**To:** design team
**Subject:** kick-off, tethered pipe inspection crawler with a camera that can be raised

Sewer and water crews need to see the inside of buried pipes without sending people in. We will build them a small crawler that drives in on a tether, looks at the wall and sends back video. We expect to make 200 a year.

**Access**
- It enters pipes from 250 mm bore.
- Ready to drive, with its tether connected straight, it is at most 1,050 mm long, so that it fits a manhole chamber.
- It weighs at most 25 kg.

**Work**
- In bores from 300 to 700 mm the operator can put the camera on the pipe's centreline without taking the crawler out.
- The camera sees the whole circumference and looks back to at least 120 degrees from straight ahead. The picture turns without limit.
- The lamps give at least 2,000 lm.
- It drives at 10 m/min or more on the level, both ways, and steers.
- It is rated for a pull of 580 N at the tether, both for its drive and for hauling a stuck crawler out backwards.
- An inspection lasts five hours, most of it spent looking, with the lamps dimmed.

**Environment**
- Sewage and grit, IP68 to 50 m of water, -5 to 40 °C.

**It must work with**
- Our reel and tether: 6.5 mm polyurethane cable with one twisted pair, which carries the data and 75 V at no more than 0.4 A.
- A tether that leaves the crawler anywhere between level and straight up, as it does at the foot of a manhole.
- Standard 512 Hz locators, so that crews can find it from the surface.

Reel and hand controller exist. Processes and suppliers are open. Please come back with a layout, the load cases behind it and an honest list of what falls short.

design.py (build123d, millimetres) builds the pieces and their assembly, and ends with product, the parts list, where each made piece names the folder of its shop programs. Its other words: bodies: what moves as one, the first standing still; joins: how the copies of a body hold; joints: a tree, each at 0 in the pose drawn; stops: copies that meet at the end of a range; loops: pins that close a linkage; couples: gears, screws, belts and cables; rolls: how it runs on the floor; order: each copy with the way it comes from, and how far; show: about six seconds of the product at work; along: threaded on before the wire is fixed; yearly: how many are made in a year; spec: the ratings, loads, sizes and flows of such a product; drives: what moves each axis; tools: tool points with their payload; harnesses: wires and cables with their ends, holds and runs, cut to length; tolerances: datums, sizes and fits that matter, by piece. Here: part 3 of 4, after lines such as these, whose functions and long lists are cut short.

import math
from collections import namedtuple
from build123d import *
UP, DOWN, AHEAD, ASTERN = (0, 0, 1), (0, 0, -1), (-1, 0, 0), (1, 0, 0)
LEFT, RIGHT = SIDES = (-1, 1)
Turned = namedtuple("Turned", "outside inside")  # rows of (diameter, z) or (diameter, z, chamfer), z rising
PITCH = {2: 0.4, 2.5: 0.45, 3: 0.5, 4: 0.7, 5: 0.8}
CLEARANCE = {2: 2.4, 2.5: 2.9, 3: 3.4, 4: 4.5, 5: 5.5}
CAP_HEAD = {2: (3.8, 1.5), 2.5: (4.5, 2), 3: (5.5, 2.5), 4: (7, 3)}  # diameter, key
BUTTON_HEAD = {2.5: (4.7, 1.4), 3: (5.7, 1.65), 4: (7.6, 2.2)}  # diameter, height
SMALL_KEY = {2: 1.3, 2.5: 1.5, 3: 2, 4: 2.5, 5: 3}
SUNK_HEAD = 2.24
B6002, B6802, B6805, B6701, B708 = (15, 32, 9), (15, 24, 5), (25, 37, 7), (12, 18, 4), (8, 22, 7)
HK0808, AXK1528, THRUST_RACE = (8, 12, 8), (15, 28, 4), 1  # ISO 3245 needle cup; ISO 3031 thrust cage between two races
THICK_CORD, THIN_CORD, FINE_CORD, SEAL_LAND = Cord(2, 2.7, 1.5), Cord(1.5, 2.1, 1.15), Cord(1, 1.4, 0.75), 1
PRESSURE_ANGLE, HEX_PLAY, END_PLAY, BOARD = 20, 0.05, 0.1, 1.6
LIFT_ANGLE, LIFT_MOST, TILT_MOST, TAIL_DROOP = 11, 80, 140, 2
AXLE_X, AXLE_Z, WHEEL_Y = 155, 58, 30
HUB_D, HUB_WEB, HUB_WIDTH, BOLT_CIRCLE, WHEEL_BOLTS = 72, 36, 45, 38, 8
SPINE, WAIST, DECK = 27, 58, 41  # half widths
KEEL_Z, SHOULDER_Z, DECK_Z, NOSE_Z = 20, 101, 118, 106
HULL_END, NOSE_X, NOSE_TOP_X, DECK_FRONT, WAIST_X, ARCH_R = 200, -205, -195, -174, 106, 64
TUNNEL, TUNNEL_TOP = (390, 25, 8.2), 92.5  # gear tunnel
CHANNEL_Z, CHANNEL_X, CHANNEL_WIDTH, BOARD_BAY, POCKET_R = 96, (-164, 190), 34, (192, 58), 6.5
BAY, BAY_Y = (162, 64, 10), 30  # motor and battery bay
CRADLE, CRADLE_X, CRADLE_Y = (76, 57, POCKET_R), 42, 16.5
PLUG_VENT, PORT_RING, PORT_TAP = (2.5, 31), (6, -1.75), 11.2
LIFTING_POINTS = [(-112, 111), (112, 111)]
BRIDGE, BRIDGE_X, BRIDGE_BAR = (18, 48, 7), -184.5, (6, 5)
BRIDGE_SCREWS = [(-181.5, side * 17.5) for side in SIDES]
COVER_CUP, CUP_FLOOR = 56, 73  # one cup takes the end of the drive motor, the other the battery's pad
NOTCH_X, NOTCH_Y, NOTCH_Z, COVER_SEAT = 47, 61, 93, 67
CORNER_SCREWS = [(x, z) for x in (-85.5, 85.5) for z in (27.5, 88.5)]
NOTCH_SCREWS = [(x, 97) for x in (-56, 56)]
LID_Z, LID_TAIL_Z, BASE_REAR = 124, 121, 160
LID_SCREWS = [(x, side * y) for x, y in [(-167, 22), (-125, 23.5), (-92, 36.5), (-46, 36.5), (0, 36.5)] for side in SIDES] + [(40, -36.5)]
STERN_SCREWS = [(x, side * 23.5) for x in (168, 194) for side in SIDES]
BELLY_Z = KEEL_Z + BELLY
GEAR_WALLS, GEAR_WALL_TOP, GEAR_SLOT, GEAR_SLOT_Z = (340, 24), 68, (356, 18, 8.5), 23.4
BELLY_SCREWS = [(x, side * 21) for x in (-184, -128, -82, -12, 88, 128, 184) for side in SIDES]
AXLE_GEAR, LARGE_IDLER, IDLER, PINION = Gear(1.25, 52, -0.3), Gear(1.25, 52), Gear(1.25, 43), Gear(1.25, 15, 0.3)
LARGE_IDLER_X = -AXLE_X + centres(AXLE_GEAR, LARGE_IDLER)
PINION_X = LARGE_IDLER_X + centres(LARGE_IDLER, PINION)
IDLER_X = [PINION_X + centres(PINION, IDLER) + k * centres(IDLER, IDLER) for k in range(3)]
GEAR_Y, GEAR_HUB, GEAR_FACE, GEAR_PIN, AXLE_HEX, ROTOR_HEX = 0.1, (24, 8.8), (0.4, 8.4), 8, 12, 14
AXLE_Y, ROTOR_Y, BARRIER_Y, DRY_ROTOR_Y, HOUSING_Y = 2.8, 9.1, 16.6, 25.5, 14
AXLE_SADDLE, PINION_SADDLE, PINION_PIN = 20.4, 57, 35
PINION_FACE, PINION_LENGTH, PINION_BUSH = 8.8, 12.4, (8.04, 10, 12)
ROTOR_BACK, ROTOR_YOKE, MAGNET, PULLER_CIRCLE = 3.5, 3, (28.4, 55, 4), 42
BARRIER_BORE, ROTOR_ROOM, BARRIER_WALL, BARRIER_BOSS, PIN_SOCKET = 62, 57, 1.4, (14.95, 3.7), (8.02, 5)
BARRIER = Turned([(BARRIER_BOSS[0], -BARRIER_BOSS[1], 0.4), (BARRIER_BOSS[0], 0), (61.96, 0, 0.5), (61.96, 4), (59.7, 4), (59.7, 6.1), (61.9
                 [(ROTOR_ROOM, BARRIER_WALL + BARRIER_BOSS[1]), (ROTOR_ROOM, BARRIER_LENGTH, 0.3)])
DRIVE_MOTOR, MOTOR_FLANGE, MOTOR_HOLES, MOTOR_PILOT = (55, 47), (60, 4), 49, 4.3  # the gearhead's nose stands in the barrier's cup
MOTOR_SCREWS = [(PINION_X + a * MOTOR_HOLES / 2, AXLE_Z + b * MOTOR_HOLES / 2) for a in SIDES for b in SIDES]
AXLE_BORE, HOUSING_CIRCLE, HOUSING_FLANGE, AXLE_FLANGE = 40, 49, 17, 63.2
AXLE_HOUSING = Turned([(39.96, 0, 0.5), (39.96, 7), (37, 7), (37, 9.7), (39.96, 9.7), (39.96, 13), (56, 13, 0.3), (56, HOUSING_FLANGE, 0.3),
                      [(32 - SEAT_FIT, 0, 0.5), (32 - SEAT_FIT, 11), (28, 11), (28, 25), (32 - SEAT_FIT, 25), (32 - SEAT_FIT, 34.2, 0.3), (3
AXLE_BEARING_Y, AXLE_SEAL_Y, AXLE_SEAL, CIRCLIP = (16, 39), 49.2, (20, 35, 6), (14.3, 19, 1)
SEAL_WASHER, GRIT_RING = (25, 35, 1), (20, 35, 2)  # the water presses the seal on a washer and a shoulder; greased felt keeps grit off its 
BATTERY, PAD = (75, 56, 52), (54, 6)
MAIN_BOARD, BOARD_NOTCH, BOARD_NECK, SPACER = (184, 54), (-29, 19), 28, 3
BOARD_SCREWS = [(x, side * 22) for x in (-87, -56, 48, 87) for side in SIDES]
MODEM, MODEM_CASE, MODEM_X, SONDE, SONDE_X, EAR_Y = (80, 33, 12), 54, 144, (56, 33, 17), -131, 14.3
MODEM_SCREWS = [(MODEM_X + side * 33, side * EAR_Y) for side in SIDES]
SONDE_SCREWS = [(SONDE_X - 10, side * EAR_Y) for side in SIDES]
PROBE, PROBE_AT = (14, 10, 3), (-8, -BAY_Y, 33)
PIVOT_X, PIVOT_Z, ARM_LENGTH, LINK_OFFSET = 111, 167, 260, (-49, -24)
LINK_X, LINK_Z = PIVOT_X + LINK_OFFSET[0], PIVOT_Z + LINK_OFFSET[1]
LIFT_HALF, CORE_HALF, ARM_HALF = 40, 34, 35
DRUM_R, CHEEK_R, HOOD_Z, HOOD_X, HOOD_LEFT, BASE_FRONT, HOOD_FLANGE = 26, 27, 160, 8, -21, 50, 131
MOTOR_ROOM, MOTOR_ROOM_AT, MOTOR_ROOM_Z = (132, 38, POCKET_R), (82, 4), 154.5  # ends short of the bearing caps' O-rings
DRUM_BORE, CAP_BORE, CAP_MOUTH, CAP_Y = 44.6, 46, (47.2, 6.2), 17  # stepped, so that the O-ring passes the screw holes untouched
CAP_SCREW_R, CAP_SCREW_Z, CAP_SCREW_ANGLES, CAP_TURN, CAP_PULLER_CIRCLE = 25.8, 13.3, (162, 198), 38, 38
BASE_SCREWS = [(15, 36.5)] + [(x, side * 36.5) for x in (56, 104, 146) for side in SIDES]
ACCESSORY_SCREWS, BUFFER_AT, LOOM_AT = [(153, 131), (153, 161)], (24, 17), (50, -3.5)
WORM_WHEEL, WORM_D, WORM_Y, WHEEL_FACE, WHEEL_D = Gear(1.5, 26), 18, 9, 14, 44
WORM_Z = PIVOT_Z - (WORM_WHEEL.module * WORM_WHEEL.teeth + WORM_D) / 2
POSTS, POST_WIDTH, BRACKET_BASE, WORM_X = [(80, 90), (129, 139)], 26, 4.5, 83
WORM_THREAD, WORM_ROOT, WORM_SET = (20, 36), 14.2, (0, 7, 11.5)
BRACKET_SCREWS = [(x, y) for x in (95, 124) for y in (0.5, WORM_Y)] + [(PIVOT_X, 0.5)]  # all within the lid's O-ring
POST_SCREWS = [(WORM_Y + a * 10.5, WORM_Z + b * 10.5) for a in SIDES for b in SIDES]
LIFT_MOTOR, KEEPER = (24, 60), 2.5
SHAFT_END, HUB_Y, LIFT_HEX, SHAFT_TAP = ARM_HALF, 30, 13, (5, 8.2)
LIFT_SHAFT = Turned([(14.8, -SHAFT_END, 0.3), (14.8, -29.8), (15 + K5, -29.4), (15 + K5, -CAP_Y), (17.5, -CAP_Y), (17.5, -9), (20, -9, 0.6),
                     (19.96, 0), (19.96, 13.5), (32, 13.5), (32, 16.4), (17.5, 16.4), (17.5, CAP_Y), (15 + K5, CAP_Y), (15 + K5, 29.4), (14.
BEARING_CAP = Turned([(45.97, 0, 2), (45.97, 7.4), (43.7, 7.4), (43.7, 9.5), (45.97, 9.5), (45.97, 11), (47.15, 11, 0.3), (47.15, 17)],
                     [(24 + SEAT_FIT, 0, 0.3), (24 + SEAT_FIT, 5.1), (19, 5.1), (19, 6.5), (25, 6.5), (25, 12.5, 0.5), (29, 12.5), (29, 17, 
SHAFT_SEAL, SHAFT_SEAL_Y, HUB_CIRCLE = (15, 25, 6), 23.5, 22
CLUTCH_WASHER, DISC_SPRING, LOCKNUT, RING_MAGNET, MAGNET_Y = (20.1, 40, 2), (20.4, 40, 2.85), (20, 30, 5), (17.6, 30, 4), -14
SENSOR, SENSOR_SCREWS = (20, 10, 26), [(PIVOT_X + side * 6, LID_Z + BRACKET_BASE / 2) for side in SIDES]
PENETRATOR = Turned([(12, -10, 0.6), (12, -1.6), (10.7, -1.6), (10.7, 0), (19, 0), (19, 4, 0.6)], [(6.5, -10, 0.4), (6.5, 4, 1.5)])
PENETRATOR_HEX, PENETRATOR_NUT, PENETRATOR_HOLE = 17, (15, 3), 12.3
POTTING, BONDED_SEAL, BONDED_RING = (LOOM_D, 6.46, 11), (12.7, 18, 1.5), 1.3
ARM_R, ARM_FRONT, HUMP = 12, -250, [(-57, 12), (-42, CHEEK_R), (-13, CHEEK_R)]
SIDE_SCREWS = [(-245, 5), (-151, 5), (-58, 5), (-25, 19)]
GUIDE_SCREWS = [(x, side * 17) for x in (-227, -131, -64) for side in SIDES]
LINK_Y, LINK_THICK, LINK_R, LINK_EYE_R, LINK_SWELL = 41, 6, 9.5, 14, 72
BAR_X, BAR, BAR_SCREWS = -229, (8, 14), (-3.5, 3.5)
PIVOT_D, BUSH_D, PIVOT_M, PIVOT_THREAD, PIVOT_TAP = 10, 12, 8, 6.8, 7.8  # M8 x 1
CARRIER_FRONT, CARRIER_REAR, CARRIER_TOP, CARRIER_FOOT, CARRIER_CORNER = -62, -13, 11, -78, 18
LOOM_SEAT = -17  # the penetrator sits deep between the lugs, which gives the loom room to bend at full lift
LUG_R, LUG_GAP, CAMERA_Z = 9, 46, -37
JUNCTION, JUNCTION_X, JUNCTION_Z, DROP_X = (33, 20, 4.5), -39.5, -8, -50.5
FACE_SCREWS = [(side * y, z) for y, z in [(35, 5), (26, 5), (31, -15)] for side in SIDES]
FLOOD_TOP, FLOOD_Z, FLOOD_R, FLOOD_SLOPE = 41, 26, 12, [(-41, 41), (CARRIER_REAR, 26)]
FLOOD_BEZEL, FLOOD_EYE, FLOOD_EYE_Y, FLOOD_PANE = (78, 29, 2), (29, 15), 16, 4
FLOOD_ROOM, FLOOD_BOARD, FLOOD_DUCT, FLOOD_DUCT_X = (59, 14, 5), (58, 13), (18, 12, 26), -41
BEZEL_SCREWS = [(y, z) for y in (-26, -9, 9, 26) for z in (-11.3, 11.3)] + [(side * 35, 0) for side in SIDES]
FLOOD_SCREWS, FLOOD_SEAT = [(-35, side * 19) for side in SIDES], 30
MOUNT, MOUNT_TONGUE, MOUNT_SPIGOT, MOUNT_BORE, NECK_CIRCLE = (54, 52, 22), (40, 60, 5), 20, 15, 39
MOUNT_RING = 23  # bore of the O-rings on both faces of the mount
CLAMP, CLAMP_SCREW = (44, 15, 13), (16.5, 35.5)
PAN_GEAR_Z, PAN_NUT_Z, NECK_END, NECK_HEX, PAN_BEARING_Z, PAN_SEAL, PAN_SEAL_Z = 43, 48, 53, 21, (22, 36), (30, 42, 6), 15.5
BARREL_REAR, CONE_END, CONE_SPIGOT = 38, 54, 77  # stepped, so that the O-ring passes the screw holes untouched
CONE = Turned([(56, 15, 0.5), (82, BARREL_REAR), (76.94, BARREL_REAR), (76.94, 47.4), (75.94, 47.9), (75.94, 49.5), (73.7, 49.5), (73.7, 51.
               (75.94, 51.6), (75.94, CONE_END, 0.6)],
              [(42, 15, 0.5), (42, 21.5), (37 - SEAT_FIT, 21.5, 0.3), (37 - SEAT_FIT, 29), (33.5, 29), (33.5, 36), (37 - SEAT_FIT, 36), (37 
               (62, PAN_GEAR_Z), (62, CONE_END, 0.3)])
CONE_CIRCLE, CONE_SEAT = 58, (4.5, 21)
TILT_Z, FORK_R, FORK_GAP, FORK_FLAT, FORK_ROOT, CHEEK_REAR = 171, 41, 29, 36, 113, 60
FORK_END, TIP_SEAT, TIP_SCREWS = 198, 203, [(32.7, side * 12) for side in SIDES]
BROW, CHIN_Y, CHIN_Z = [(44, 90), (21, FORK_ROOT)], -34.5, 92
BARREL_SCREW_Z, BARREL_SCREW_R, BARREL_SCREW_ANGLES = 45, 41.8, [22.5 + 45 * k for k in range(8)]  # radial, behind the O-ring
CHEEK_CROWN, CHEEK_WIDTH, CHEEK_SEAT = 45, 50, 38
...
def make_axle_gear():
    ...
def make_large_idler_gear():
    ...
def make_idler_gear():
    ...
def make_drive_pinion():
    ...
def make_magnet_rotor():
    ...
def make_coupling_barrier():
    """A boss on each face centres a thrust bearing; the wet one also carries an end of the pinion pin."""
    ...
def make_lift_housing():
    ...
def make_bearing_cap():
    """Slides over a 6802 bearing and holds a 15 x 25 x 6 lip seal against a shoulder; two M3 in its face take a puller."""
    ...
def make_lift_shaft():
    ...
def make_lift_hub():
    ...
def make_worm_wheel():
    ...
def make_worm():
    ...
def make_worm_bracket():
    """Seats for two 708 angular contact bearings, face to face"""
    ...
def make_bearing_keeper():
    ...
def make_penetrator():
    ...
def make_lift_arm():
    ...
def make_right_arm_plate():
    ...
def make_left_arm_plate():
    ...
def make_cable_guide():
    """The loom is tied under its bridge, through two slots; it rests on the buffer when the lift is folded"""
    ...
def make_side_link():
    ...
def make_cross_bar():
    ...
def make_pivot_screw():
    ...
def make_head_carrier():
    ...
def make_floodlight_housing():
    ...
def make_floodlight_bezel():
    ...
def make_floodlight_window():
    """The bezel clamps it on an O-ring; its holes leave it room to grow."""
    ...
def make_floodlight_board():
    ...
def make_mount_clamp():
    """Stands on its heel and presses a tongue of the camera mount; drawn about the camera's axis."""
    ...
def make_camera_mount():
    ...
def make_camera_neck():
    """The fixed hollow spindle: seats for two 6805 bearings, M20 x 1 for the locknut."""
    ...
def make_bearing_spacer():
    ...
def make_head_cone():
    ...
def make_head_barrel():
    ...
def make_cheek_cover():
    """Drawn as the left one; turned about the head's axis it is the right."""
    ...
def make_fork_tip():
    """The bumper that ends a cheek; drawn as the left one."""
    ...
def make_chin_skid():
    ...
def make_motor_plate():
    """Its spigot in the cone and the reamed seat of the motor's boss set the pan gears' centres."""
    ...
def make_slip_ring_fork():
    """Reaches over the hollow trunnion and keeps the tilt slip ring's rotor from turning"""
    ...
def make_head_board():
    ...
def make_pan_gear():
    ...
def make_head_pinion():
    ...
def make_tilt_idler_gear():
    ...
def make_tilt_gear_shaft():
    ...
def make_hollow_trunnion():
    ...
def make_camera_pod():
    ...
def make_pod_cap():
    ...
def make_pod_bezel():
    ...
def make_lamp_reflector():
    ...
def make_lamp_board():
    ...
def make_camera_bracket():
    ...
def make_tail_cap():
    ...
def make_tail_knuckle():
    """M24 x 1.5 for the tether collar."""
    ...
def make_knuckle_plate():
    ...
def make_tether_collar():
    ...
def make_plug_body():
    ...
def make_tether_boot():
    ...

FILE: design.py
# Bought parts

def make_ring(bore, outside, width):
    with BuildPart() as part:
        rod(outside, 0, width)
        if bore:
            rod(bore, 0, width, Mode.SUBTRACT)
    return part.part


def make_inner_ring(bore, outside, width):
    return make_ring(bore, bore + 0.32 * (outside - bore), width)


def make_outer_ring(bore, outside, width):
    return make_ring(bore + 0.32 * (outside - bore) + 0.5, outside, width)


def make_cap_screw(size, length):
    with BuildPart() as part:
        rod(size, -length, 0)
        rod(CAP_HEAD[size][0], 0, size)
        pocket(Pos(0, 0, size), hexagon(CAP_HEAD[size][1]), 0.55 * size)
    return part.part

def make_button_screw(size, length):
    d, height = BUTTON_HEAD[size]
    with BuildPart() as part:
        with BuildSketch(Plane.XZ):
            with BuildLine():
                Polyline((0.22 * d, height), (0, height), (0, -length), (size / 2, -length), (size / 2, 0), (d / 2, 0), (d / 2, 0.15 * height))
                RadiusArc((d / 2, 0.15 * height), (0.22 * d, height), -0.6 * d)
            make_face()
        revolve(axis=Axis.Z)
        pocket(Pos(0, 0, height), hexagon(SMALL_KEY[size]), 0.6 * height)
    return part.part


def make_sunk_screw(size, length):
    height = (SUNK_HEAD - 1) * size / 2
    with BuildPart() as part:
        revolve(half_section(Turned([(size, -length), (size, -height), (SUNK_HEAD * size, 0)], [])), Axis.Z)
        pocket(Pos(0, 0, 0), hexagon(SMALL_KEY[size]), 0.7 * height)
    return part.part


def make_sealing_screw(size, length):
    """Countersunk, with a groove for an O-ring under its head."""
    bore, height = PORT_RING
    with BuildPart() as part:
        add(make_sunk_screw(size, length))
        with BuildSketch(Plane.XZ):
            with Locations(Pos((bore + FINE_CORD.d) / 2, height) * Rot(0, 0, 45)):
                Rectangle(FINE_CORD.width, FINE_CORD.d)
        revolve(axis=Axis.Z, mode=Mode.SUBTRACT)
    return part.part


def make_set_screw(size, length):
    with BuildPart() as part:
        rod(size, -length, 0)
        pocket(Pos(0, 0, 0), hexagon(size / 2), size / 2)
    return part.part


def make_dog_screw():
    size, length = DOG_SCREW
    with BuildPart() as part:
        add(make_set_screw(size, length - 1.5))
        rod(DOG[0] - 0.04, -length, -size)
    return part.part


def make_bush(length, flange):
    """Flanged plain bush 10 x 12; the flange lies next to z = 0."""
    return make_turned(Turned([(flange, END_PLAY), (flange, 1), (BUSH_D + 0.03, 1), (BUSH_D + 0.03, length)], [(PIVOT_D, END_PLAY), (PIVOT_D, length)]))


def make_penetrator_nut():
    with BuildPart() as part:
        extrude(hexagon(PENETRATOR_NUT[0]) - disc(PENETRATOR.outside[0][0]), PENETRATOR_NUT[1])
    return part.part


def make_pane(d, thick):
    """A window as it lies under the pod's nose."""
    with BuildPart() as part:
        rod(d - 0.2, -PANE_SINK - thick, -PANE_SINK)
    return part.part


def make_keyed(insert, play, mode):
    """An insert of the tether's plug pair, with its key or keyway."""
    half, reach = PLUG_KEY[0] / 2 + play, PLUG_KEY[1] + play
    with BuildPart() as part:
        revolve(half_section(insert), Axis.Z)
        block((-half, half), (PLUG.outside[0][0] / 3, reach), (PLUG.outside[0][1] + 0.5, KNUCKLE_END), mode)
    return part.part


def make_plug_potting():
    with BuildPart() as part:
        revolve(half_section(PLUG_POTTING), Axis.Z)
        with Locations(FILL_PLACE):
            rod(FILL_HOLE[0] - 0.04, -4, -0.8)
    return part.part


def make_clip(groove, outside, thick):
    with BuildPart() as part:
        add(make_ring(groove, outside, thick))
        block((0, outside), (-2, 2), (0, thick), Mode.SUBTRACT)
    return part.part


def make_locknut():
    with BuildPart() as part:
        add(make_ring(*LOCKNUT))
        with PolarLocations(LOCKNUT[1] / 2, 4):
            Box(3, 4, 2 * LOCKNUT[2], mode=Mode.SUBTRACT)
    return part.part


def make_o_ring(bore, cord):
    with BuildPart() as part:
        Torus((bore + cord.d) / 2, cord.d / 2)
    return part.part


def make_face_seal(opening, cord):
    """An O-ring as it lies in the groove round an opening, not yet squeezed."""
    with BuildPart() as part:
        extrude(Face(seal_line(opening, cord, 0.85), [seal_line(opening, cord, 0.05)]), cord.depth, dir=DOWN)
        extrude(Face(seal_line(opening, cord, 0.55), [seal_line(opening, cord, 0.35)]), cord.d - cord.depth, dir=UP)
    return part.part


def make_drive_motor():
    with BuildPart() as part:
        extrude(rounded(MOTOR_FLANGE[0], MOTOR_FLANGE[0], 8), MOTOR_FLANGE[1])
        rod(DRIVE_MOTOR[0], 0, DRIVE_MOTOR[1] - MOTOR_PILOT)
        rod(ROTOR_ROOM - 0.05, -MOTOR_PILOT, 0)
        rod(17.1, -MOTOR_PILOT, 10, Mode.SUBTRACT)
        drill(level([(x - PINION_X, z - AXLE_Z) for x, z in MOTOR_SCREWS], MOTOR_FLANGE[1]), CLEARANCE[3], MOTOR_FLANGE[1])
    return part.part


def make_drive_motor_shaft():
    """The dry rotor floats on its hexagon."""
    with BuildPart() as part:
        rod(17, -MOTOR_PILOT, 10)
        extrude(Pos(0, 0, -MOTOR_PILOT) * hexagon(ROTOR_HEX - HEX_PLAY), ROTOR_BACK + 0.2, dir=DOWN)
    return part.part


def make_lift_motor():
    with BuildPart() as part:
        extrude(rounded(POST_WIDTH, POST_WIDTH, 2), 3, dir=DOWN)
        rod(LIFT_MOTOR[0], -LIFT_MOTOR[1], 0)
        rod(13.95, 0, 2)
        rod(4.1, -8, 2, Mode.SUBTRACT)
        rod(20.1, -14, -6, Mode.SUBTRACT)
        drill(level([(y - WORM_Y, z - WORM_Z) for y, z in POST_SCREWS], 0), CLEARANCE[2.5], 3)
    return part.part


def make_head_motor():
    with BuildPart() as part:
        rod(HEAD_MOTOR[0], -HEAD_MOTOR[1], 0)
        rod(HEAD_MOTOR_BOSS - 0.05, 0, 1.5)
        rod(3.1, -8, 1.5, Mode.SUBTRACT)
        rod(12.1, -14, -6, Mode.SUBTRACT)
        drill(level([(s * HEAD_MOTOR_HOLES / 2, 0) for s in SIDES], 0), 2, 4)
    return part.part


def make_motor_shaft(d, length):
    """Output shaft with the last planet carrier."""
    with BuildPart() as part:
        rod(4 * d, -14, -6)
        rod(d, -8, 2)
        extrude(d_shaft(d), length, dir=UP)
    return part.part


def make_angle_sensor():
    with BuildPart() as part:
        block((-SENSOR[0] / 2, SENSOR[0] / 2), (-2, SENSOR[2] - 2), (0, 4))
        block((-SENSOR[0] / 2, SENSOR[0] / 2), (5, SENSOR[2] - 2), (0, SENSOR[1]))
        drill(level([(x - PIVOT_X, 0) for x, _ in SENSOR_SCREWS], 4), CLEARANCE[2], 4)
    return part.part


def make_battery():
    with BuildPart() as part:
        extrude(rounded(*BATTERY[:2], POCKET_R), BATTERY[2])
    return part.part


def make_tether_modem():
    with BuildPart() as part:
        extrude(rounded(*MODEM[:2], 3), 2)
        extrude(rounded(MODEM_CASE, MODEM[1] - 2, 2), MODEM[2])
        drill(level([(x - MODEM_X, y) for x, y in MODEM_SCREWS], 2), 2.7, 2)
    return part.part


def make_sonde():
    with BuildPart() as part:
        extrude(rounded(*SONDE[:2], POCKET_R), 2)
        with Locations((0, 0, SONDE[2] / 2 + 1)):
            Cylinder(SONDE[2] / 2, SONDE[0] - 4, rotation=(0, 90, 0))
        drill(level([(x - SONDE_X, y) for x, y in SONDE_SCREWS], 2), 2.7, 2)
    return part.part


def make_leak_probe():
    with BuildPart() as part:
        extrude(rounded(*PROBE[:2], 1), PROBE[2])
    return part.part


def make_buffer():
    with BuildPart() as part:
        rod(10, -4, 0)
    return part.part


def make_slip_ring(body, rotor):
    with BuildPart() as part:
        rod(body[0], -body[1], 0)
        rod(rotor[0] + 0.1, -12, 0, Mode.SUBTRACT)
    return part.part


def make_slip_ring_rotor(d, flats, length):
    with BuildPart() as part:
        rod(d, -12, length)
        for side in SIDES:
            block((-d, d), (side * flats / 2, side * d), (0.4, length), Mode.SUBTRACT)
    return part.part


def make_zoom_camera():
    with BuildPart() as part:
        extrude(Pos(0, 0, ZOOM_REAR) * rounded(*ZOOM_BOX[:2], 2), ZOOM_BOX[2])
        for d, z in ZOOM_LENS:
            rod(d, ZOOM_REAR, z)
        seat([Pos(0, 0, ZOOM_LENS[-1][1])], 12, 30, 3.5)
        drill([on((x, -ZOOM_BOX[1] / 2, z), (0, -1, 0)) for x, z in CAMERA_SCREWS], 2.5, 4.5)
    return part.part


def copies(piece, places, frame=Location()):
    return [frame * place * piece for place in places]


def inward(places):
    return [place * Rot(180, 0, 0) for place in places]


ARM = Pos(PIVOT_X, 0, PIVOT_Z) * Rot(0, LIFT_ANGLE, 0)
LINKS = Pos(LINK_X, 0, LINK_Z) * Rot(0, LIFT_ANGLE, 0)
CARRIER = Pos((ARM * Pos(-ARM_LENGTH, 0, 0)).position)
FLOOD = CARRIER * on((CARRIER_FRONT, 0, FLOOD_Z), AHEAD)
SOCKET_FACE = CARRIER * on((CARRIER_FRONT, 0, CAMERA_Z), AHEAD)
HEAD = SOCKET_FACE * Pos(0, 0, MOUNT[2])
POD = HEAD * Pos(0, 0, TILT_Z)
TAIL = Pos(HINGE_X, 0, HINGE_Z) * Rot(0, TAIL_DROOP, 0)
TETHER = TAIL * on((KNUCKLE_R, 0, 0), ASTERN)
WORM_LINE = on((WORM_X, WORM_Y, WORM_Z), ASTERN)
LIFT_MOTOR_FACE = on((POSTS[0][0], WORM_Y, WORM_Z), ASTERN)
SENSOR_FACE = on((PIVOT_X, WORM_Y - POST_WIDTH / 2, SENSOR_SCREWS[0][1]), (0, -1, 0))
PLATE_TOP = CONE_END + PLATE[1]
HEAD_MOTORS = [Pos(0, PAN_MOTOR_Y, PLATE_TOP) * Rot(180, 0, 0), cheek(FORK_GAP, 0, TILT_MOTOR_Z, RIGHT)]
COUPLINGS, IDLERS, LARGE_IDLERS = [(PINION_X, AXLE_Z)], [(x, AXLE_Z) for x in IDLER_X], [(LARGE_IDLER_X, AXLE_Z)]
PIVOTS = [(PIVOT_X, PIVOT_Z)]
TILT_RING_FACE = HEAD * cheek(TILT_RING_X, 0, TILT_Z, LEFT, 90)
PENETRATORS = [Pos(*LOOM_AT, HOOD_Z), CARRIER * on((LOOM_SEAT, 0, 0), ASTERN)]
WIRE_SEALS = [on((TAIL_FACE - WIRE_SEAL[2], 0, TAIL_CABLE_Z), ASTERN), TETHER * Pos(0, 0, KNUCKLE_MOUTH)]
PIVOT_PLACES = [*both([(LINK_X, LINK_Z)], LIFT_HALF), *[CARRIER * at for at in both([LINK_OFFSET], LIFT_HALF) + both([(0, 0)], CORE_HALF)], *both([(HINGE_X, HINGE_Z)], LUG_HALF)]

if __name__ == "__main__":
    hull, lid, gear_carrier, tail_cap, lift_housing = make_hull(), make_lid(), make_gear_carrier(), make_tail_cap(), make_lift_housing()
    rotors = both(COUPLINGS, ROTOR_Y) + inward(both(COUPLINGS, DRY_ROTOR_Y))
    ports = [*TEST_PLUGS, GREASE_PORT, CARRIER * HEAD_PORT]
    thrust_races = inward(both(COUPLINGS, BARRIER_Y)) + both(COUPLINGS, BARRIER_Y + BARRIER_WALL)
    trunnions = [POD * cheek(TRUNNION_X, 0, 0, side, side * 90) for side in SIDES]
    axle_bearings = [at for y in AXLE_BEARING_Y for at in at_axles(y)]
    worm_bearings = [WORM_LINE * Pos(0, 0, x - WORM_X) for x in (WORM_X, POSTS[1][1] - B708[2])]
    pan_bearings = [HEAD * Pos(0, 0, z) for z in PAN_BEARING_Z]
    tilt_bearings = [HEAD * cheek(TILT_BEARING_X, 0, TILT_Z, side) for side in SIDES]
    clutch_y = WORM_Y - WHEEL_FACE / 2 - CLUTCH_WASHER[2]
    assembly = Compound(children=[
        Location() * hull,  # Hull-1
        Location() * lid,  # Lid-1
        Location() * gear_carrier,  # Gear carrier-1
        *copies(make_side_cover(), [Rot(0, 0, 180), Location()]),  # Side cover
        Pos(BRIDGE_X, 0, NOSE_Z) * make_lifting_bridge(),  # Lifting bridge-1
        Pos(0, 0, DECK_Z) * make_face_seal(channel_opening(), THICK_CORD),  # Lid O-ring-1
        on((0, 0, BELLY_Z), DOWN) * make_face_seal(rounded(*TUNNEL), THICK_CORD),  # Belly O-ring-1
        *copies(make_face_seal(rounded(*BAY), THICK_CORD), both([(0, AXLE_Z)], WAIST)),  # Cover O-ring
        *copies(make_sunk_screw(3, 12), level(LID_SCREWS, LID_Z)),  # Lid screw
        *copies(make_button_screw(3, 8), level(STERN_SCREWS, LID_TAIL_Z)),  # Stern screw
        *copies(make_sunk_screw(3, 10), level(BELLY_SCREWS, KEEL_Z, DOWN)),  # Belly screw
        *copies(make_cap_screw(3, 16), both(CORNER_SCREWS, COVER_SEAT)),  # Cover screw
        *copies(make_button_screw(3, 8), both(NOTCH_SCREWS, NOTCH_Y)),  # Cover top screw
        *copies(make_sunk_screw(4, 16), level(BRIDGE_SCREWS, NOSE_Z + BRIDGE[2])),  # Bridge screw
        *copies(make_sealing_screw(5, 10), ports),  # Test port screw
        *copies(make_o_ring(PORT_RING[0], FINE_CORD), [at * Pos(0, 0, PORT_RING[1]) for at in ports]),  # Port O-ring
        *copies(make_button_screw(3, 5), both(LIFTING_POINTS, SPINE) + both(ACCESSORY_SCREWS, LIFT_HALF)),  # Accessory screw
        *copies(make_wheel_hub(), at_axles(WHEEL_Y)),  # Wheel hub
        *copies(make_tyre(), at_axles(WHEEL_Y)),  # Tyre
        *copies(make_sunk_screw(5, 16), at_axles(WHEEL_Y + HUB_WIDTH, WHEEL_SCREWS)),  # Wheel screw
        *copies(make_axle(), at_axles(AXLE_Y)),  # Axle
        *copies(make_axle_gear(), at_axles(GEAR_Y)),  # Axle gear
        *copies(make_axle_housing(), at_axles(HOUSING_Y)),  # Axle housing
        *copies(make_inner_ring(*B6002), axle_bearings),  # Axle bearing inner
        *copies(make_outer_ring(*B6002), axle_bearings),  # Axle bearing outer
        *copies(make_ring(*AXLE_SEAL), at_axles(AXLE_SEAL_Y)),  # Axle seal
        *copies(make_ring(*SEAL_WASHER), at_axles(AXLE_SEAL_Y - SEAL_WASHER[2])),  # Support washer
        *copies(make_ring(*GRIT_RING), at_axles(AXLE_SEAL_Y + AXLE_SEAL[2])),  # Grit ring
        *copies(make_clip(*CIRCLIP), at_axles(AXLE_BEARING_Y[0] - CIRCLIP[2])),  # Axle circlip
        *copies(make_o_ring(37, THICK_CORD), at_axles(HOUSING_Y + AXLE_HOUSING.outside[1][1] + THICK_CORD.width / 2)),  # Housing O-ring
        *copies(make_cap_screw(3, 10), at_axles(HOUSING_Y + HOUSING_FLANGE, HOUSING_SCREWS)),  # Housing screw
        *copies(make_large_idler_gear(), both(LARGE_IDLERS, GEAR_Y, 180 / LARGE_IDLER.teeth)),  # Large idler gear
        *copies(make_idler_gear(), both(IDLERS, GEAR_Y, 180)),  # Idler gear
        *copies(make_ring(HK0808[0] + 0.03, HK0808[1] + 0.02, HK0808[2]), both(LARGE_IDLERS + IDLERS, GEAR_Y + GEAR_FACE[0])),  # Idler bearing
        *copies(make_ring(0, GEAR_PIN, GEAR_WALLS[1]), [abeam(x, -GEAR_WALLS[1] / 2, z, RIGHT) for x, z in LARGE_IDLERS + IDLERS]),  # Idler pin
        abeam(PINION_X, -PINION_PIN / 2, AXLE_Z, RIGHT) * make_ring(0, GEAR_PIN, PINION_PIN),  # Pinion pin-1
        *copies(make_drive_pinion(), both(COUPLINGS, GEAR_Y, 180)),  # Drive pinion
        *copies(make_ring(PINION_BUSH[0], PINION_BUSH[1] + 0.03, PINION_BUSH[2]), both(COUPLINGS, GEAR_Y + 0.2)),  # Pinion bush
        *copies(make_ring(*AXK1528[:2], THRUST_RACE), thrust_races),  # Thrust bearing race
        *copies(make_ring(*AXK1528[:2], AXK1528[2] - THRUST_RACE), [at * Pos(0, 0, THRUST_RACE) for at in thrust_races]),  # Thrust bearing cage
        *copies(make_magnet_rotor(), rotors),  # Magnet rotor
        *copies(make_ring(*MAGNET), [at * Pos(0, 0, ROTOR_YOKE) for at in rotors]),  # Coupling magnet
        *copies(make_coupling_barrier(), both(COUPLINGS, BARRIER_Y)),  # Coupling barrier
        *copies(make_o_ring(59.7, THIN_CORD), both(COUPLINGS, BARRIER_Y + BARRIER.outside[3][1] + THIN_CORD.width / 2)),  # Barrier O-ring
        *copies(make_drive_motor(), both(COUPLINGS, BAY_Y)),  # Drive motor
        *copies(make_drive_motor_shaft(), both(COUPLINGS, BAY_Y)),  # Drive motor shaft
        *copies(make_cap_screw(3, 10), both(MOTOR_SCREWS, BAY_Y + MOTOR_FLANGE[1])),  # Drive motor screw
        *copies(make_battery(), both([(CRADLE_X, AXLE_Z)], CRADLE_Y)),  # Battery
        *copies(make_battery_pad(), both([(-PINION_X, AXLE_Z)], CUP_FLOOR - PAD[1])),  # Battery pad
        Pos(0, 0, CHANNEL_Z + SPACER) * make_main_board(),  # Main board-1
        *copies(make_ring(3.2, 6, SPACER), level(BOARD_SCREWS, CHANNEL_Z)),  # Board spacer
        *copies(make_button_screw(3, 8), level(BOARD_SCREWS, CHANNEL_Z + SPACER + BOARD)),  # Board screw
        Pos(MODEM_X, 0, CHANNEL_Z) * make_tether_modem(),  # Tether modem-1
        Pos(SONDE_X, 0, CHANNEL_Z) * make_sonde(),  # Sonde-1
        *copies(make_button_screw(2.5, 6), level(MODEM_SCREWS + SONDE_SCREWS, CHANNEL_Z + 2)),  # Module screw
        on(PROBE_AT, (0, LEFT, 0)) * make_leak_probe(),  # Leak probe-1
        Location() * lift_housing,  # Lift housing-1
        Pos(*MOTOR_ROOM_AT, LID_Z) * make_face_seal(rounded(*MOTOR_ROOM), THIN_CORD),  # Lift O-ring-1
        *copies(make_sunk_screw(3, 12), level(BASE_SCREWS, DECK_Z, DOWN)),  # Lift housing screw
        *copies(make_sunk_screw(3, 10), level(BRACKET_SCREWS, DECK_Z, DOWN)),  # Bracket screw
        Location() * make_worm_bracket(),  # Worm bracket-1
        WORM_LINE * make_worm(),  # Worm-1
        WORM_LINE * on(WORM_SET, (0, 1, 0)) * make_set_screw(4, 5),  # Worm set screw-1
        *copies(make_inner_ring(*B708), worm_bearings),  # Worm bearing inner
        *copies(make_outer_ring(*B708), worm_bearings),  # Worm bearing outer
        on((POSTS[1][1], WORM_Y, WORM_Z), ASTERN) * make_bearing_keeper(),  # Bearing keeper-1
        *copies(make_button_screw(2.5, 6), [on((POSTS[1][1] + KEEPER, y, z), ASTERN) for y, z in POST_SCREWS]),  # Keeper screw
        LIFT_MOTOR_FACE * make_lift_motor(),  # Lift motor-1
        LIFT_MOTOR_FACE * make_motor_shaft(5, 17),  # Lift motor shaft-1
        *copies(make_button_screw(2.5, 6), [on((POSTS[0][0] - 3, y, z), AHEAD) for y, z in POST_SCREWS]),  # Lift motor screw
        SENSOR_FACE * make_angle_sensor(),  # Lift encoder-1
        *copies(make_cap_screw(2, 8), [Pos(x - PIVOT_X, 0, 4) for x, _ in SENSOR_SCREWS], SENSOR_FACE),  # Encoder screw
        ARM * abeam(0, 0, 0, RIGHT) * make_lift_shaft(),  # Lift shaft-1
        abeam(PIVOT_X, WORM_Y - WHEEL_FACE / 2, PIVOT_Z, RIGHT, 90) * make_worm_wheel(),  # Worm wheel-1
        ARM * abeam(0, clutch_y, 0, RIGHT) * make_ring(*CLUTCH_WASHER),  # Clutch washer-1
        ARM * abeam(0, clutch_y - DISC_SPRING[2], 0, RIGHT) * make_ring(*DISC_SPRING),  # Disc spring-1
        ARM * abeam(0, clutch_y - DISC_SPRING[2] - LOCKNUT[2], 0, RIGHT) * make_locknut(),  # Locknut-1
        ARM * abeam(0, MAGNET_Y, 0, RIGHT) * make_ring(*RING_MAGNET),  # Encoder ring-1
        *copies(make_bearing_cap(), BEARING_CAPS),  # Bearing cap
        *copies(make_sunk_screw(2.5, 6), cap_screw_places(CAP_SCREW_R)),  # Bearing cap screw
        *copies(make_o_ring(43.7, THIN_CORD), both(PIVOTS, CAP_Y + BEARING_CAP.outside[1][1] + THIN_CORD.width / 2)),  # Cap O-ring
        *copies(make_inner_ring(*B6802), both(PIVOTS, CAP_Y)),  # Lift bearing inner
        *copies(make_outer_ring(*B6802), both(PIVOTS, CAP_Y)),  # Lift bearing outer
        *copies(make_ring(*SHAFT_SEAL), both(PIVOTS, SHAFT_SEAL_Y)),  # Lift seal
        *copies(make_lift_hub(), both([(0, 0)], HUB_Y), ARM),  # Lift hub
        on((*BUFFER_AT, HOOD_Z), DOWN) * make_buffer(),  # Arm buffer-1
        *copies(make_penetrator(), [at * Pos(0, 0, BONDED_RING) for at in PENETRATORS]),  # Penetrator
        *copies(make_ring(*BONDED_SEAL), PENETRATORS),  # Penetrator seal
        on((*LOOM_AT, MOTOR_ROOM_Z), DOWN) * make_penetrator_nut(),  # Penetrator nut-1
        *copies(make_ring(*POTTING), [at * Pos(0, 0, -8) for at in PENETRATORS]),  # Potting
        ARM * make_lift_arm(),  # Lift arm-1
        ARM * make_left_arm_plate(),  # Left arm plate-1
        ARM * make_right_arm_plate(),  # Right arm plate-1
        ARM * make_cable_guide(),  # Cable guide-1
        *copies(make_sunk_screw(3, 10), both(SIDE_SCREWS, LIFT_HALF), ARM),  # Arm screw
        *copies(make_sunk_screw(3, 10), both(HUB_SCREWS, LIFT_HALF), ARM),  # Hub screw
        *copies(make_sunk_screw(5, 12), both([(0, 0)], LIFT_HALF), ARM),  # Shaft screw
        *copies(make_sunk_screw(2.5, 12), level(GUIDE_SCREWS, ARM_R), ARM),  # Guide screw
        *copies(make_side_link(), both([(0, 0)], LINK_Y), LINKS),  # Side link
        LINKS * Pos(BAR_X, 0, 0) * make_cross_bar(),  # Cross bar-1
        *copies(make_button_screw(3, 10), both([(BAR_X, z) for z in BAR_SCREWS], LINK_Y + LINK_THICK - 2), LINKS),  # Bar screw
        *copies(make_pivot_screw(), PIVOT_PLACES),  # Pivot screw
        *copies(make_bush(5, 15), PIVOT_PLACES),  # Pivot bush
        CARRIER * make_head_carrier(),  # Head carrier-1
        *copies(make_button_screw(3, 5), [on((CARRIER_FRONT, y, z), AHEAD) for y, z in FACE_SCREWS], CARRIER),  # Carrier face screw
        CARRIER * make_floodlight_housing(),  # Floodlight housing-1
        CARRIER * Pos(JUNCTION_X, 0, CARRIER_TOP) * make_face_seal(rounded(*JUNCTION), THIN_CORD),  # Floodlight O-ring-1
        *copies(make_cap_screw(3, 25), level(FLOOD_SCREWS, FLOOD_SEAT), CARRIER),  # Floodlight screw
        FLOOD * Pos(0, 0, -FLOOD_ROOM[2]) * make_floodlight_board(),  # Floodlight board-1
        FLOOD * make_face_seal(stadium(*FLOOD_ROOM[:2]), FINE_CORD),  # Window O-ring-1
        FLOOD * make_floodlight_window(),  # Floodlight window-1
        FLOOD * Pos(0, 0, FLOOD_PANE) * make_floodlight_bezel(),  # Floodlight bezel-1
        *copies(make_sunk_screw(2, 10), level(BEZEL_SCREWS, FLOOD_PANE + FLOOD_BEZEL[2]), FLOOD),  # Bezel screw

        *copies(make_mount_clamp(), [Location(), Rot(0, 0, 180)], SOCKET_FACE),  # Mount clamp
        *copies(make_cap_screw(4, 16), [Pos(a * CLAMP_SCREW[0], b * CLAMP_SCREW[1], CLAMP[2] - 4) for b in SIDES for a in SIDES], SOCKET_FACE),  # Clamp screw
        SOCKET_FACE * make_camera_mount(),  # Camera mount-1
        *copies(make_o_ring(MOUNT_RING, THIN_CORD), [Pos(0, 0, 0.4), Pos(0, 0, MOUNT[2] - 0.4)], SOCKET_FACE),  # Mount O-ring
        *copies(make_cap_screw(4, 20), level(NECK_SCREWS, 8, DOWN), SOCKET_FACE),  # Neck screw
        HEAD * make_camera_neck(),  # Camera neck-1
        *copies(make_inner_ring(*B6805), pan_bearings),  # Pan bearing inner
        *copies(make_outer_ring(*B6805), pan_bearings),  # Pan bearing outer
        HEAD * Pos(0, 0, PAN_BEARING_Z[0] + B6805[2]) * make_bearing_spacer(),  # Bearing spacer-1
        HEAD * Pos(0, 0, PAN_SEAL_Z) * make_ring(*PAN_SEAL),  # Pan seal-1
        HEAD * Pos(0, 0, PAN_GEAR_Z) * make_pan_gear(),  # Pan gear-1
        HEAD * Pos(0, 0, PAN_NUT_Z) * make_locknut(),  # Locknut-2
        HEAD * Pos(0, 0, NECK_END) * make_slip_ring(SLIP_RING, SLIP_ROTOR),  # Slip ring-1
        HEAD * Pos(0, 0, NECK_END) * make_slip_ring_rotor(*SLIP_ROTOR),  # Slip ring rotor-1
        HEAD * make_head_cone(),  # Head cone-1
        *copies(make_cap_screw(2, 4), level(CONE_SCREWS, CONE_SEAT[1], DOWN), HEAD),  # Cone screw
        HEAD * Pos(0, 0, CONE.outside[5][1] + THIN_CORD.width / 2) * make_o_ring(73.7, THIN_CORD),  # Cone O-ring-1
        HEAD * Pos(0, 0, CONE_END) * make_motor_plate(),  # Motor plate-1
        *copies(make_button_screw(2.5, 6), level(MOTOR_PLATE_SCREWS, PLATE_TOP), HEAD),  # Motor plate screw
        *copies(make_head_motor(), HEAD_MOTORS, HEAD),  # Head motor
        *copies(make_motor_shaft(3, 11.3), [at * Rot(0, 0, 90) for at in HEAD_MOTORS], HEAD),  # Head motor shaft
        *copies(make_head_pinion(), [at * Pos(0, 0, z) * Rot(0, 0, 90) for at, z in zip(HEAD_MOTORS, (PLATE_TOP - PAN_NUT_Z, TILT_GEAR_X - FORK_GAP))], HEAD),  # Head pinion
        *copies(make_cap_screw(2, 8), [HEAD_MOTORS[0] * Pos(s * HEAD_MOTOR_HOLES / 2, 0, PLATE[1] + PLATE_SPIGOT[1]) for s in SIDES], HEAD),  # Pan motor screw
        *copies(make_sunk_screw(2, 10), [HEAD_MOTORS[1] * Pos(s * HEAD_MOTOR_HOLES / 2, 0, FORK_FLAT - FORK_GAP) for s in SIDES], HEAD),  # Tilt motor screw
        HEAD * Pos(0, 0, PLATE_TOP + HEAD_SPACER) * make_head_board(),  # Head board-1
        *copies(make_ring(2.2, 5, HEAD_SPACER), level(HEAD_BOARD_SCREWS, PLATE_TOP), HEAD),  # Head board spacer
        *copies(make_cap_screw(2, 10), level(HEAD_BOARD_SCREWS, PLATE_TOP + HEAD_SPACER + BOARD), HEAD),  # Head board screw
        HEAD * make_head_barrel(),  # Head barrel-1
        *copies(make_sunk_screw(2.5, 6), barrel_screw_places(BARREL_SCREW_R), HEAD),  # Barrel screw
        *copies(make_cheek_cover(), [Location(), Rot(0, 0, 180)], HEAD),  # Cheek cover
        *copies(make_face_seal(stadium(*CHEEK_ROOM), THIN_CORD), [cheek(FORK_FLAT, 0, CHEEK_ROOM_Z, side, 90) for side in SIDES], HEAD),  # Cheek O-ring
        *copies(make_button_screw(2.5, 6), [cheek(CHEEK_SEAT, y, z, side) for side in SIDES for y, z in CHEEK_SCREWS], HEAD),  # Cheek screw
        *copies(make_fork_tip(), [Location(), Rot(0, 0, 180)], HEAD),  # Fork tip
        *copies(make_cap_screw(2.5, 10), level([(side * x, y) for side in SIDES for x, y in TIP_SCREWS], TIP_SEAT), HEAD),  # Tip screw
        HEAD * make_chin_skid(),  # Chin skid-1
        *copies(make_cap_screw(3, 10), [on((x, CHIN_Y - 4, z), (0, -1, 0)) for x, z in SKID_SCREWS], HEAD),  # Skid screw
        *copies(make_tilt_idler_gear(), [cheek(TILT_GEAR_X, 0, z, RIGHT, 90) for z in TILT_IDLER_Z], HEAD),  # Tilt idler gear
        *copies(make_ring(0, TILT_PIN, 8), [cheek(FORK_FLAT - 4, 0, z, RIGHT) for z in TILT_IDLER_Z], HEAD),  # Tilt idler pin
        HEAD * cheek(FORK_FLAT - 10, 0, TILT_Z + STOP_R, RIGHT) * make_ring(0, TILT_PIN, 10),  # Tilt stop pin-1
        *copies(make_inner_ring(*B6701), tilt_bearings),  # Tilt bearing inner
        *copies(make_outer_ring(*B6701), tilt_bearings),  # Tilt bearing outer
        *copies(make_o_ring(B6701[0], THIN_CORD), [cheek(sum(FORK_GLAND[1:]) / 2, 0, TILT_Z, side) for side in SIDES], HEAD),  # Trunnion O-ring
        trunnions[0] * make_hollow_trunnion(),  # Hollow trunnion-1
        trunnions[1] * make_tilt_gear_shaft(),  # Tilt gear shaft-1
        TILT_RING_FACE * make_slip_ring(TILT_RING, TILT_ROTOR),  # Tilt slip ring-1
        TILT_RING_FACE * make_slip_ring_rotor(*TILT_ROTOR),  # Tilt slip ring rotor-1
        HEAD * RING_FORK_SEAT * make_slip_ring_fork(),  # Slip ring fork-1
        *copies(make_sunk_screw(2, 6), level(RING_FORK_SCREWS, RING_FORK[2]), HEAD * RING_FORK_SEAT),  # Fork screw
        *copies(make_o_ring(TRUNNION_STEM[2][0], FINE_CORD), [at * Pos(0, 0, TRUNNION_STEM[2][1] + FINE_CORD.width / 2) for at in trunnions]),  # Stem O-ring
        *copies(make_dog_screw(), dog_places(TRUNNION_SEAT[0] / 2 - DOG[1] + DOG_SCREW[1]), POD),  # Trunnion set screw
        POD * make_camera_pod(),  # Camera pod-1
        POD * make_pod_cap(),  # Pod cap-1
        POD * make_pod_bezel(),  # Pod bezel-1
        *copies(make_face_seal(rounded(*POD_SEAL), THIN_CORD), [on((0, 0, POD_REAR), DOWN), on((0, 0, POD_FRONT), UP)], POD),  # Pod O-ring
        *copies(make_cap_screw(2.5, 10), level(POD_SCREWS, POD_BACK + 3, DOWN) + level(POD_SCREWS, POD_PLATE), POD),  # Pod screw
        POD * make_camera_bracket(),  # Camera bracket-1
        POD * make_zoom_camera(),  # Zoom camera-1
        *copies(make_button_screw(2.5, 5), level(CAP_SCREWS, POD_REAR + BRACKET_SHEET) + [on((x, -ZOOM_BOX[1] / 2 - BRACKET_SHEET, z), (0, -1, 0)) for x, z in CAMERA_SCREWS], POD),  # Camera screw
        POD * Pos(0, 0, LAMP_FLOOR - BOARD) * make_lamp_board(),  # Lamp board-1
        *copies(make_lamp_reflector(), level(LAMPS, LAMP_FLOOR), POD),  # Lamp reflector
        *copies(make_ring(0, *LASER), level(LASERS, LAMP_FLOOR), POD),  # Laser
        POD * Pos(0, 0, POD_NOSE) * make_pane(*LENS_PANE),  # Lens window-1
        *copies(make_pane(*LAMP_PANE), level(LAMPS, POD_NOSE), POD),  # Lamp window
        *copies(make_pane(*LASER_PANE), level(LASERS, POD_NOSE), POD),  # Laser window
        Location() * tail_cap,  # Tail cap-1
        on((HULL_END, 0, TAIL_DUCT_Z), AHEAD, 90) * make_face_seal(stadium(TAIL_DUCT[1], TAIL_DUCT[0]), THIN_CORD),  # Tail O-ring-1
        *copies(make_cap_screw(4, 12), [on((x, y, z), ASTERN) for y, z, x in TAIL_SCREWS[:2]]),  # Tail top screw
        *copies(make_cap_screw(4, 30), [on((x, y, z), ASTERN) for y, z, x in TAIL_SCREWS[2:]]),  # Tail screw
        TETHER * make_tail_knuckle(),  # Tail knuckle-1
        *copies(make_knuckle_plate(), both([(0, 0)], LUG_HALF + 1), TAIL),  # Knuckle plate
        *copies(make_sunk_screw(3, 10), both([(PLATE_SCREW_X, z) for z in PLATE_SCREWS], KNUCKLE_R), TAIL),  # Knuckle screw
        *copies(make_ring(*WIRE_SEAL), WIRE_SEALS),  # Wire seal
        TETHER * make_keyed(SOCKET, END_PLAY, Mode.SUBTRACT),  # Tether socket-1
        TETHER * make_keyed(PLUG, 0, Mode.ADD),  # Tether plug-1
        TETHER * make_tether_collar(),  # Tether collar-1
        TETHER * make_plug_body(),  # Plug body-1
        TETHER * make_plug_potting(),  # Plug potting-1
        TETHER * make_tether_boot(),  # Tether boot-1
    ])


# The parts list

ALUMINIUM, SHEET_ALUMINIUM, MARINE, FREE_CUTTING, ACETAL = "aluminium 6061-T6", "aluminium 5052-H32", "stainless steel 316", "stainless steel 303", "acetal (POM)"
HARDENED, BLACK, BRIGHT = "stainless steel 420", "#1d1e20 anodised", "stainless steel"
MADE = [
    (ALUMINIUM, BLACK, ["Hull", "Lid", "Gear carrier", "Side cover", "Wheel hub", "Lift housing", "Bearing cap", "Lift arm", "Left arm plate", "Right arm plate", "Head carrier",
                        "Floodlight housing", "Camera mount", "Head cone", "Head barrel", "Cheek cover", "Camera pod", "Pod cap", "Tail cap", "Plug body"]),
    (ALUMINIUM, "#6a6c70 anodised", ["Pod bezel", "Fork tip"]),
    (ALUMINIUM, "aluminium", ["Worm bracket", "Floodlight bezel", "Lamp reflector", "Motor plate", "Slip ring fork"]),
    (SHEET_ALUMINIUM, "aluminium", ["Camera bracket"]),
    (MARINE, BRIGHT, ["Lifting bridge", "Axle", "Axle housing", "Coupling barrier", "Lift hub", "Penetrator", "Side link", "Cross bar", "Pivot screw", "Mount clamp", "Camera neck",
                      "Tilt gear shaft", "Hollow trunnion", "Tail knuckle", "Knuckle plate", "Tether collar", "Bearing keeper"]),
    (FREE_CUTTING, BRIGHT, ["Bearing spacer", "Lift shaft"]),
    (HARDENED, BRIGHT, ["Axle gear", "Large idler gear", "Idler gear", "Drive pinion", "Worm"]),
    ("mild steel S235", "nickel", ["Magnet rotor"]),
    ("brass C360", "brass", ["Pan gear", "Head pinion", "Tilt idler gear"]),
    (ACETAL, "black plastic", ["Cable guide", "Chin skid"]),
    ("acrylic", "clear", ["Floodlight window"]),
    ("rubber NBR", "black rubber", ["Tyre"]),
    ("rubber CR", "black rubber", ["Tether boot"]),
    ("foam", "dark grey foam", ["Battery pad"]),
    ("FR4", "green plastic", ["Main board", "Head board"]),
    ("FR4", "white plastic", ["Floodlight board", "Lamp board"]),
]
STANDARD = {
    "ISO10642 M2x10": ["Bezel screw"], "ISO10642 M2.5x12": ["Guide screw"], "ISO7380 M3x5": ["Accessory screw", "Carrier face screw"], "ISO4762 M3x16": ["Cover screw"],
    "ISO4762 M3x25": ["Floodlight screw"], "ISO2338 4x8": ["Tilt idler pin"], "ISO2338 4x10": ["Tilt stop pin"],
}
LOCKED = {
    "ISO10642 M2x10": ["Tilt motor screw"], "ISO10642 M2.5x6": ["Barrel screw", "Bearing cap screw"], "ISO10642 M3x10": ["Belly screw", "Arm screw", "Hub screw", "Knuckle screw", "Bracket screw"],
    "ISO10642 M3x12": ["Lid screw", "Lift housing screw"], "ISO10642 M4x16": ["Bridge screw"], "ISO10642 M5x12": ["Shaft screw"],
    "ISO10642 M5x16": ["Wheel screw"], "ISO7380 M2.5x5": ["Camera screw"], "ISO7380 M2.5x6": ["Module screw", "Keeper screw", "Lift motor screw", "Motor plate screw", "Cheek screw"],
    "ISO7380 M3x8": ["Stern screw", "Cover top screw", "Board screw"], "ISO7380 M3x10": ["Bar screw"], "ISO10642 M2x6": ["Fork screw"], "ISO4762 M2x4": ["Cone screw"],
    "ISO4762 M2x8": ["Encoder screw", "Pan motor screw"], "ISO4762 M2x10": ["Head board screw"],
    "ISO4762 M2.5x10": ["Pod screw", "Tip screw"], "ISO4762 M3x10": ["Housing screw", "Drive motor screw", "Skid screw"],
    "ISO4762 M4x12": ["Tail top screw"], "ISO4762 M4x16": ["Clamp screw"], "ISO4762 M4x20": ["Neck screw"], "ISO4762 M4x30": ["Tail screw"], "ISO4026 M4x5": ["Worm set screw"],
}
STANDARD |= {f"{size} with thread lock": names for size, names in LOCKED.items()}
BEARINGS = {"Axle": "BEARING 6002", "Lift": "BEARING 6802", "Pan": "BEARING 6805", "Worm": "angular contact ball bearing 708A 8 x 22 x 7, 30 degrees",
            "Tilt": "thin-section ball bearing 6701-2RS 12 x 18 x 4"}
SEALS = {
    "Lid O-ring": "O-ring 256 x 2", "Belly O-ring": "O-ring 260 x 2", "Cover O-ring": "O-ring 141 x 2", "Lift O-ring": "O-ring 107 x 1.5", "Floodlight O-ring": "O-ring 34 x 1.5",
    "Cheek O-ring": "O-ring 84 x 1.5", "Pod O-ring": "O-ring 58 x 1.5", "Tail O-ring": "O-ring 54 x 1.5", "Housing O-ring": "ORING 37x2", "Barrier O-ring": "ORING 59.7x1.5",
    "Cap O-ring": "ORING 43.7x1.5", "Mount O-ring": "ORING 23x1.5", "Cone O-ring": "ORING 73.7x1.5", "Trunnion O-ring": "ORING 12x1.5", "Port O-ring": "ORING 6x1",
    **{f"{name} seal": "rotary pressure lip seal {} x {} x {} with stainless spring, for 10 bar".format(*size) for name, size in (("Axle", AXLE_SEAL), ("Lift", SHAFT_SEAL), ("Pan", PAN_SEAL))},
    "Window O-ring": "O-ring 45 x 1", "Stem O-ring": "ORING 8.5x1",
    "Penetrator seal": "bonded seal 12.7 x 18 x 1.5",
}


def thread(d, pitch, start, end, male=False):
    return {"male": male, "d": d, "pitch": pitch, "from": list(start), "to": list(end)}


def unit(name, finish, grams, **more):
    return {"bought": name, "finish": finish, "grams": grams, **more}


DRIVE_UNIT = "brushless outer-rotor planetary gearmotor 55 x 47, 12 to 30 V 60 W, 36:1, 115 rpm free on 19.2 V, 5.5 N m at 4.6 A, with encoder and RS-485 driver"
LIFT_UNIT = "geared DC motor 24 mm, 18 V 15 W, 170:1, 35 rpm, 2 N m, with Hall encoder and suppression capacitors"
HEAD_UNIT = "geared DC motor 16 x 55, 18 V 3 W, 370:1, 20 rpm, 0.35 N m, with safety clutch, magnetic encoder and suppression capacitors"
SLIP_UNIT = "capsule slip ring 12.5 mm, 7 ways, 2 A, with a screened twisted pair for 100 Mbit/s"
TILT_SLIP_UNIT = "micro capsule slip ring 6.5 mm, 10 ways, 1 A, gold contacts, with twisted leads for 100 Mbit/s"
PIECES = {name: {"folder": name.lower().replace(" ", "_"), "material": material, "finish": finish} for material, finish, names in MADE for name in names}
PIECES |= {name: {"bought": size, "material": MARINE, "finish": BRIGHT} for size, names in STANDARD.items() for name in names}
PIECES |= {name: {"bought": size, "material": "rubber NBR", "finish": "black rubber"} for name, size in SEALS.items()}
PIECES |= {f"{name} bearing {ring}": {"bought": size, "material": HARDENED, "finish": BRIGHT} for name, size in BEARINGS.items() for ring in ("inner", "outer")}
PIECES |= {
    "Worm wheel": unit("stock throated worm wheel, tin bronze CuSn12, module 1.5, 26 teeth, for a single right-hand 18 mm worm, bored 20 and recessed to order", "bronze", 105,
                       material="phosphor bronze"),
    "Clutch washer": unit("hardened thrust washer 20 x 40 x 2", BRIGHT, 15, material=HARDENED),
    # drawn flat at its fitted height, where it presses with 8 kN
    "Disc spring": unit("disc spring DIN 2093 40 x 20.4 x 2.5, 3.45 high when free", "blackened steel", 18, material="spring steel"),
    "Test port screw": unit("self-sealing countersunk screw M5 x 10", BRIGHT, 2, material=MARINE, threads=[thread(5, PITCH[5], (0, 0, -3.1), (0, 0, -10), True)]),
    "Axle circlip": unit("circlip DIN 471 15 x 1", BRIGHT, 1, flexible=True),
    "Idler pin": unit("hardened dowel pin ISO 8734 8 x 24", "steel", 9.5, material="bearing steel 100Cr6"),
    "Pinion pin": unit("hardened dowel pin ISO 8734 8 x 35", "steel", 14, material="bearing steel 100Cr6"),
    "Idler bearing": unit("drawn cup needle bearing HK0808 8 x 12 x 8", "steel", 3, material="bearing steel 100Cr6"),
    **{f"Thrust bearing {name}": unit("needle thrust bearing AXK1528 with two AS1528 races, 15 x 28 x 4", "steel", grams, material="bearing steel 100Cr6") for name, grams in (("race", 3), ("cage", 7))},
    "Pinion bush": unit(f"bronze bush 8 x 10 x 12, sized to {PINION_BUSH[0]} after pressing", "bronze", 2.4, material="sintered bronze"),
    "Pivot bush": unit("flanged polymer bush 10 x 12 x 5", "black plastic", 0.4, material=ACETAL),
    "Coupling magnet": unit("NdFeB N52 ring magnet 55 x 28.4 x 4, 12 poles, epoxy coated", "nickel", 52),
    "Support washer": unit("stainless shim ring DIN 988 25 x 35 x 1", BRIGHT, 3.7, material=MARINE),
    "Grit ring": unit("greased polyester felt ring 20 x 35 x 2", "grey felt", 0.6, material="felt"),
    "Penetrator nut": unit("thin bulkhead nut M12 x 1, 15 across flats, with thread lock", BRIGHT, 2, material=MARINE, threads=[thread(12, 1, (0, 0, 0), (0, 0, PENETRATOR_NUT[1]))]),
    "Trunnion set screw": unit("dog-point set screw ISO 4028 M3 x 6 with thread lock", BRIGHT, 0.2, material=MARINE, threads=[thread(3, PITCH[3], (0, 0, 0), (0, 0, -4.5), True)]),
    "Drive motor": unit(DRIVE_UNIT, "steel", 360),
    "Drive motor shaft": unit(DRIVE_UNIT, "steel", 24),
    "Lift motor": unit(LIFT_UNIT, "steel", 128),
    "Lift motor shaft": unit(LIFT_UNIT, "steel", 14),
    "Head motor": unit(HEAD_UNIT, "steel", 42, threads=[thread(2, PITCH[2], (s * HEAD_MOTOR_HOLES / 2, 0, 0), (s * HEAD_MOTOR_HOLES / 2, 0, -4)) for s in SIDES]),
    "Head motor shaft": unit(HEAD_UNIT, "steel", 7),
    "Battery": unit("LiFePO4 battery pack 9.6 V 6 Ah, pouch cells in a hard case, with protection board and thermistor", "blue plastic", 470),
    "Tether modem": unit("two-wire Ethernet modem module with switch, processor and 75 V charger", "aluminium", 45),
    "Sonde": unit("potted 512 Hz sonde coil", "black plastic", 55),
    "Leak probe": unit("self-adhesive leak probe", "blue plastic", 1),
    "Board spacer": unit("aluminium spacer 3.2 x 6 x 3", "aluminium", 0.2, material=ALUMINIUM),
    "Head board spacer": unit("aluminium spacer 2.2 x 5 x 4", "aluminium", 0.2, material=ALUMINIUM),
    "Lift encoder": unit("off-axis magnetic absolute encoder read head 3.3 V", "black plastic", 6),
    "Encoder ring": unit("encoder ring magnet 17.6 x 30 x 4", "dark grey plastic", 7),
    "Locknut": unit("slotted locknut M20 x 1 with thread lock", BRIGHT, 14, material=MARINE, threads=[thread(LOCKNUT[0], 1, (0, 0, 0), (0, 0, LOCKNUT[2]))]),
    **{name: unit("polyurethane potting compound", "black rubber", 0.1, material="TPU") for name in ("Potting", "Wire seal")},
    "Plug potting": unit("polyurethane potting compound", "black rubber", 9, material="TPU"),
    "Arm buffer": {"bought": "FOOT 10x4"},
    "Slip ring": unit(SLIP_UNIT, "black plastic", 6),
    "Slip ring rotor": unit(SLIP_UNIT, "black plastic", 2),
    "Tilt slip ring": unit(TILT_SLIP_UNIT, "black plastic", 2),
    "Tilt slip ring rotor": unit(TILT_SLIP_UNIT, "black plastic", 0.5),
    "Zoom camera": unit("block camera 1080p, 10x optical zoom, with video encoder, 9 to 24 V 4 W", "black plastic", 110,
                        threads=[thread(2.5, PITCH[2.5], (x, -ZOOM_BOX[1] / 2, z), (x, 4.5 - ZOOM_BOX[1] / 2, z)) for x, z in CAMERA_SCREWS]),
    "Laser": unit("laser module 650 nm 1 mW class 2, 3.3 V 25 mA, with collimator and automatic power control", "brass", 1),
    "Lens window": unit("sapphire window 25.8 x 3", "clear", 6, material="glass"),
    "Lamp window": unit("glass window 9.2 x 1.5", "clear", 0.25, material="glass"),
    "Laser window": unit("glass window 6.8 x 1.5", "clear", 0.15, material="glass"),
    "Tether socket": unit("keyed wet-mate socket insert, 4 pins, 300 V 5 A", "black plastic", 5),
    "Tether plug": unit("keyed wet-mate plug insert, 4 pins, 300 V 5 A, pins 3 and 4 linked, with stainless strain anchor", BRIGHT, 40),
}
PIECES["Pivot screw"]["threads"] = [thread(PIVOT_M, 1, (0, 0, -PIVOT_THREAD), (0, 0, -1.6), True)]
PIECES["Penetrator"]["threads"] = [thread(12, 1, (0, 0, -10), (0, 0, -1.6), True)]
PIECES["Lift housing"]["threads"] = [thread(PIVOT_M, 1, (LINK_X, side * LIFT_HALF, LINK_Z), (LINK_X, side * (LIFT_HALF - PIVOT_TAP), LINK_Z)) for side in SIDES]
PIECES["Head carrier"]["threads"] = [thread(12, 1, (LOOM_SEAT, 0, 0), (JUNCTION_X + JUNCTION[0] / 2, 0, 0))] + [
    thread(PIVOT_M, 1, (x, side * y, z), (x, side * (y - PIVOT_TAP), z)) for (x, z), y in ((LINK_OFFSET, LIFT_HALF), ((0, 0), CORE_HALF)) for side in SIDES]
PIECES["Tail cap"]["threads"] = [thread(PIVOT_M, 1, (HINGE_X, side * LUG_HALF, HINGE_Z), (HINGE_X, side * LUG_SLOT[0] / 2, HINGE_Z)) for side in SIDES]
PIECES["Lift shaft"]["threads"] = [thread(LOCKNUT[0], 1, *[(0, 0, row[1]) for row in LIFT_SHAFT.outside[6:8]], True)]
PIECES["Camera neck"]["threads"] = [thread(LOCKNUT[0], 1, (0, 0, 48.6), (0, 0, NECK_END), True)]
PIECES["Tail knuckle"]["threads"] = [thread(24, 1.5, (0, 0, 37), (0, 0, KNUCKLE_END), True)]
PIECES["Tether collar"]["threads"] = [thread(24, 1.5, (0, 0, 34), (0, 0, KNUCKLE_END))]


def each(name, last=1, first=1):
    return [f"{name}-{k}" for k in range(first, last + 1)]


def share(name, count, k):
    """The k-th set of so many copies."""
    return each(name, count * k, count * (k - 1) + 1)


def ones(*names, k=1):
    return [f"{name}-{k}" for name in names]


def bearing(name, k):
    return ones(f"{name} bearing inner", f"{name} bearing outer", k=k)


def point(frame, x=0, y=0, z=0):
    return [round(v, 3) for v in (frame * Pos(x, y, z)).position]


def way(frame, x, y, z):
    return [round(v, 4) for v in (frame * Pos(x, y, z)).position - frame.position]


# What moves

ACROSS, HANDS = [0, 1, 0], {1: "left", 2: "right"}
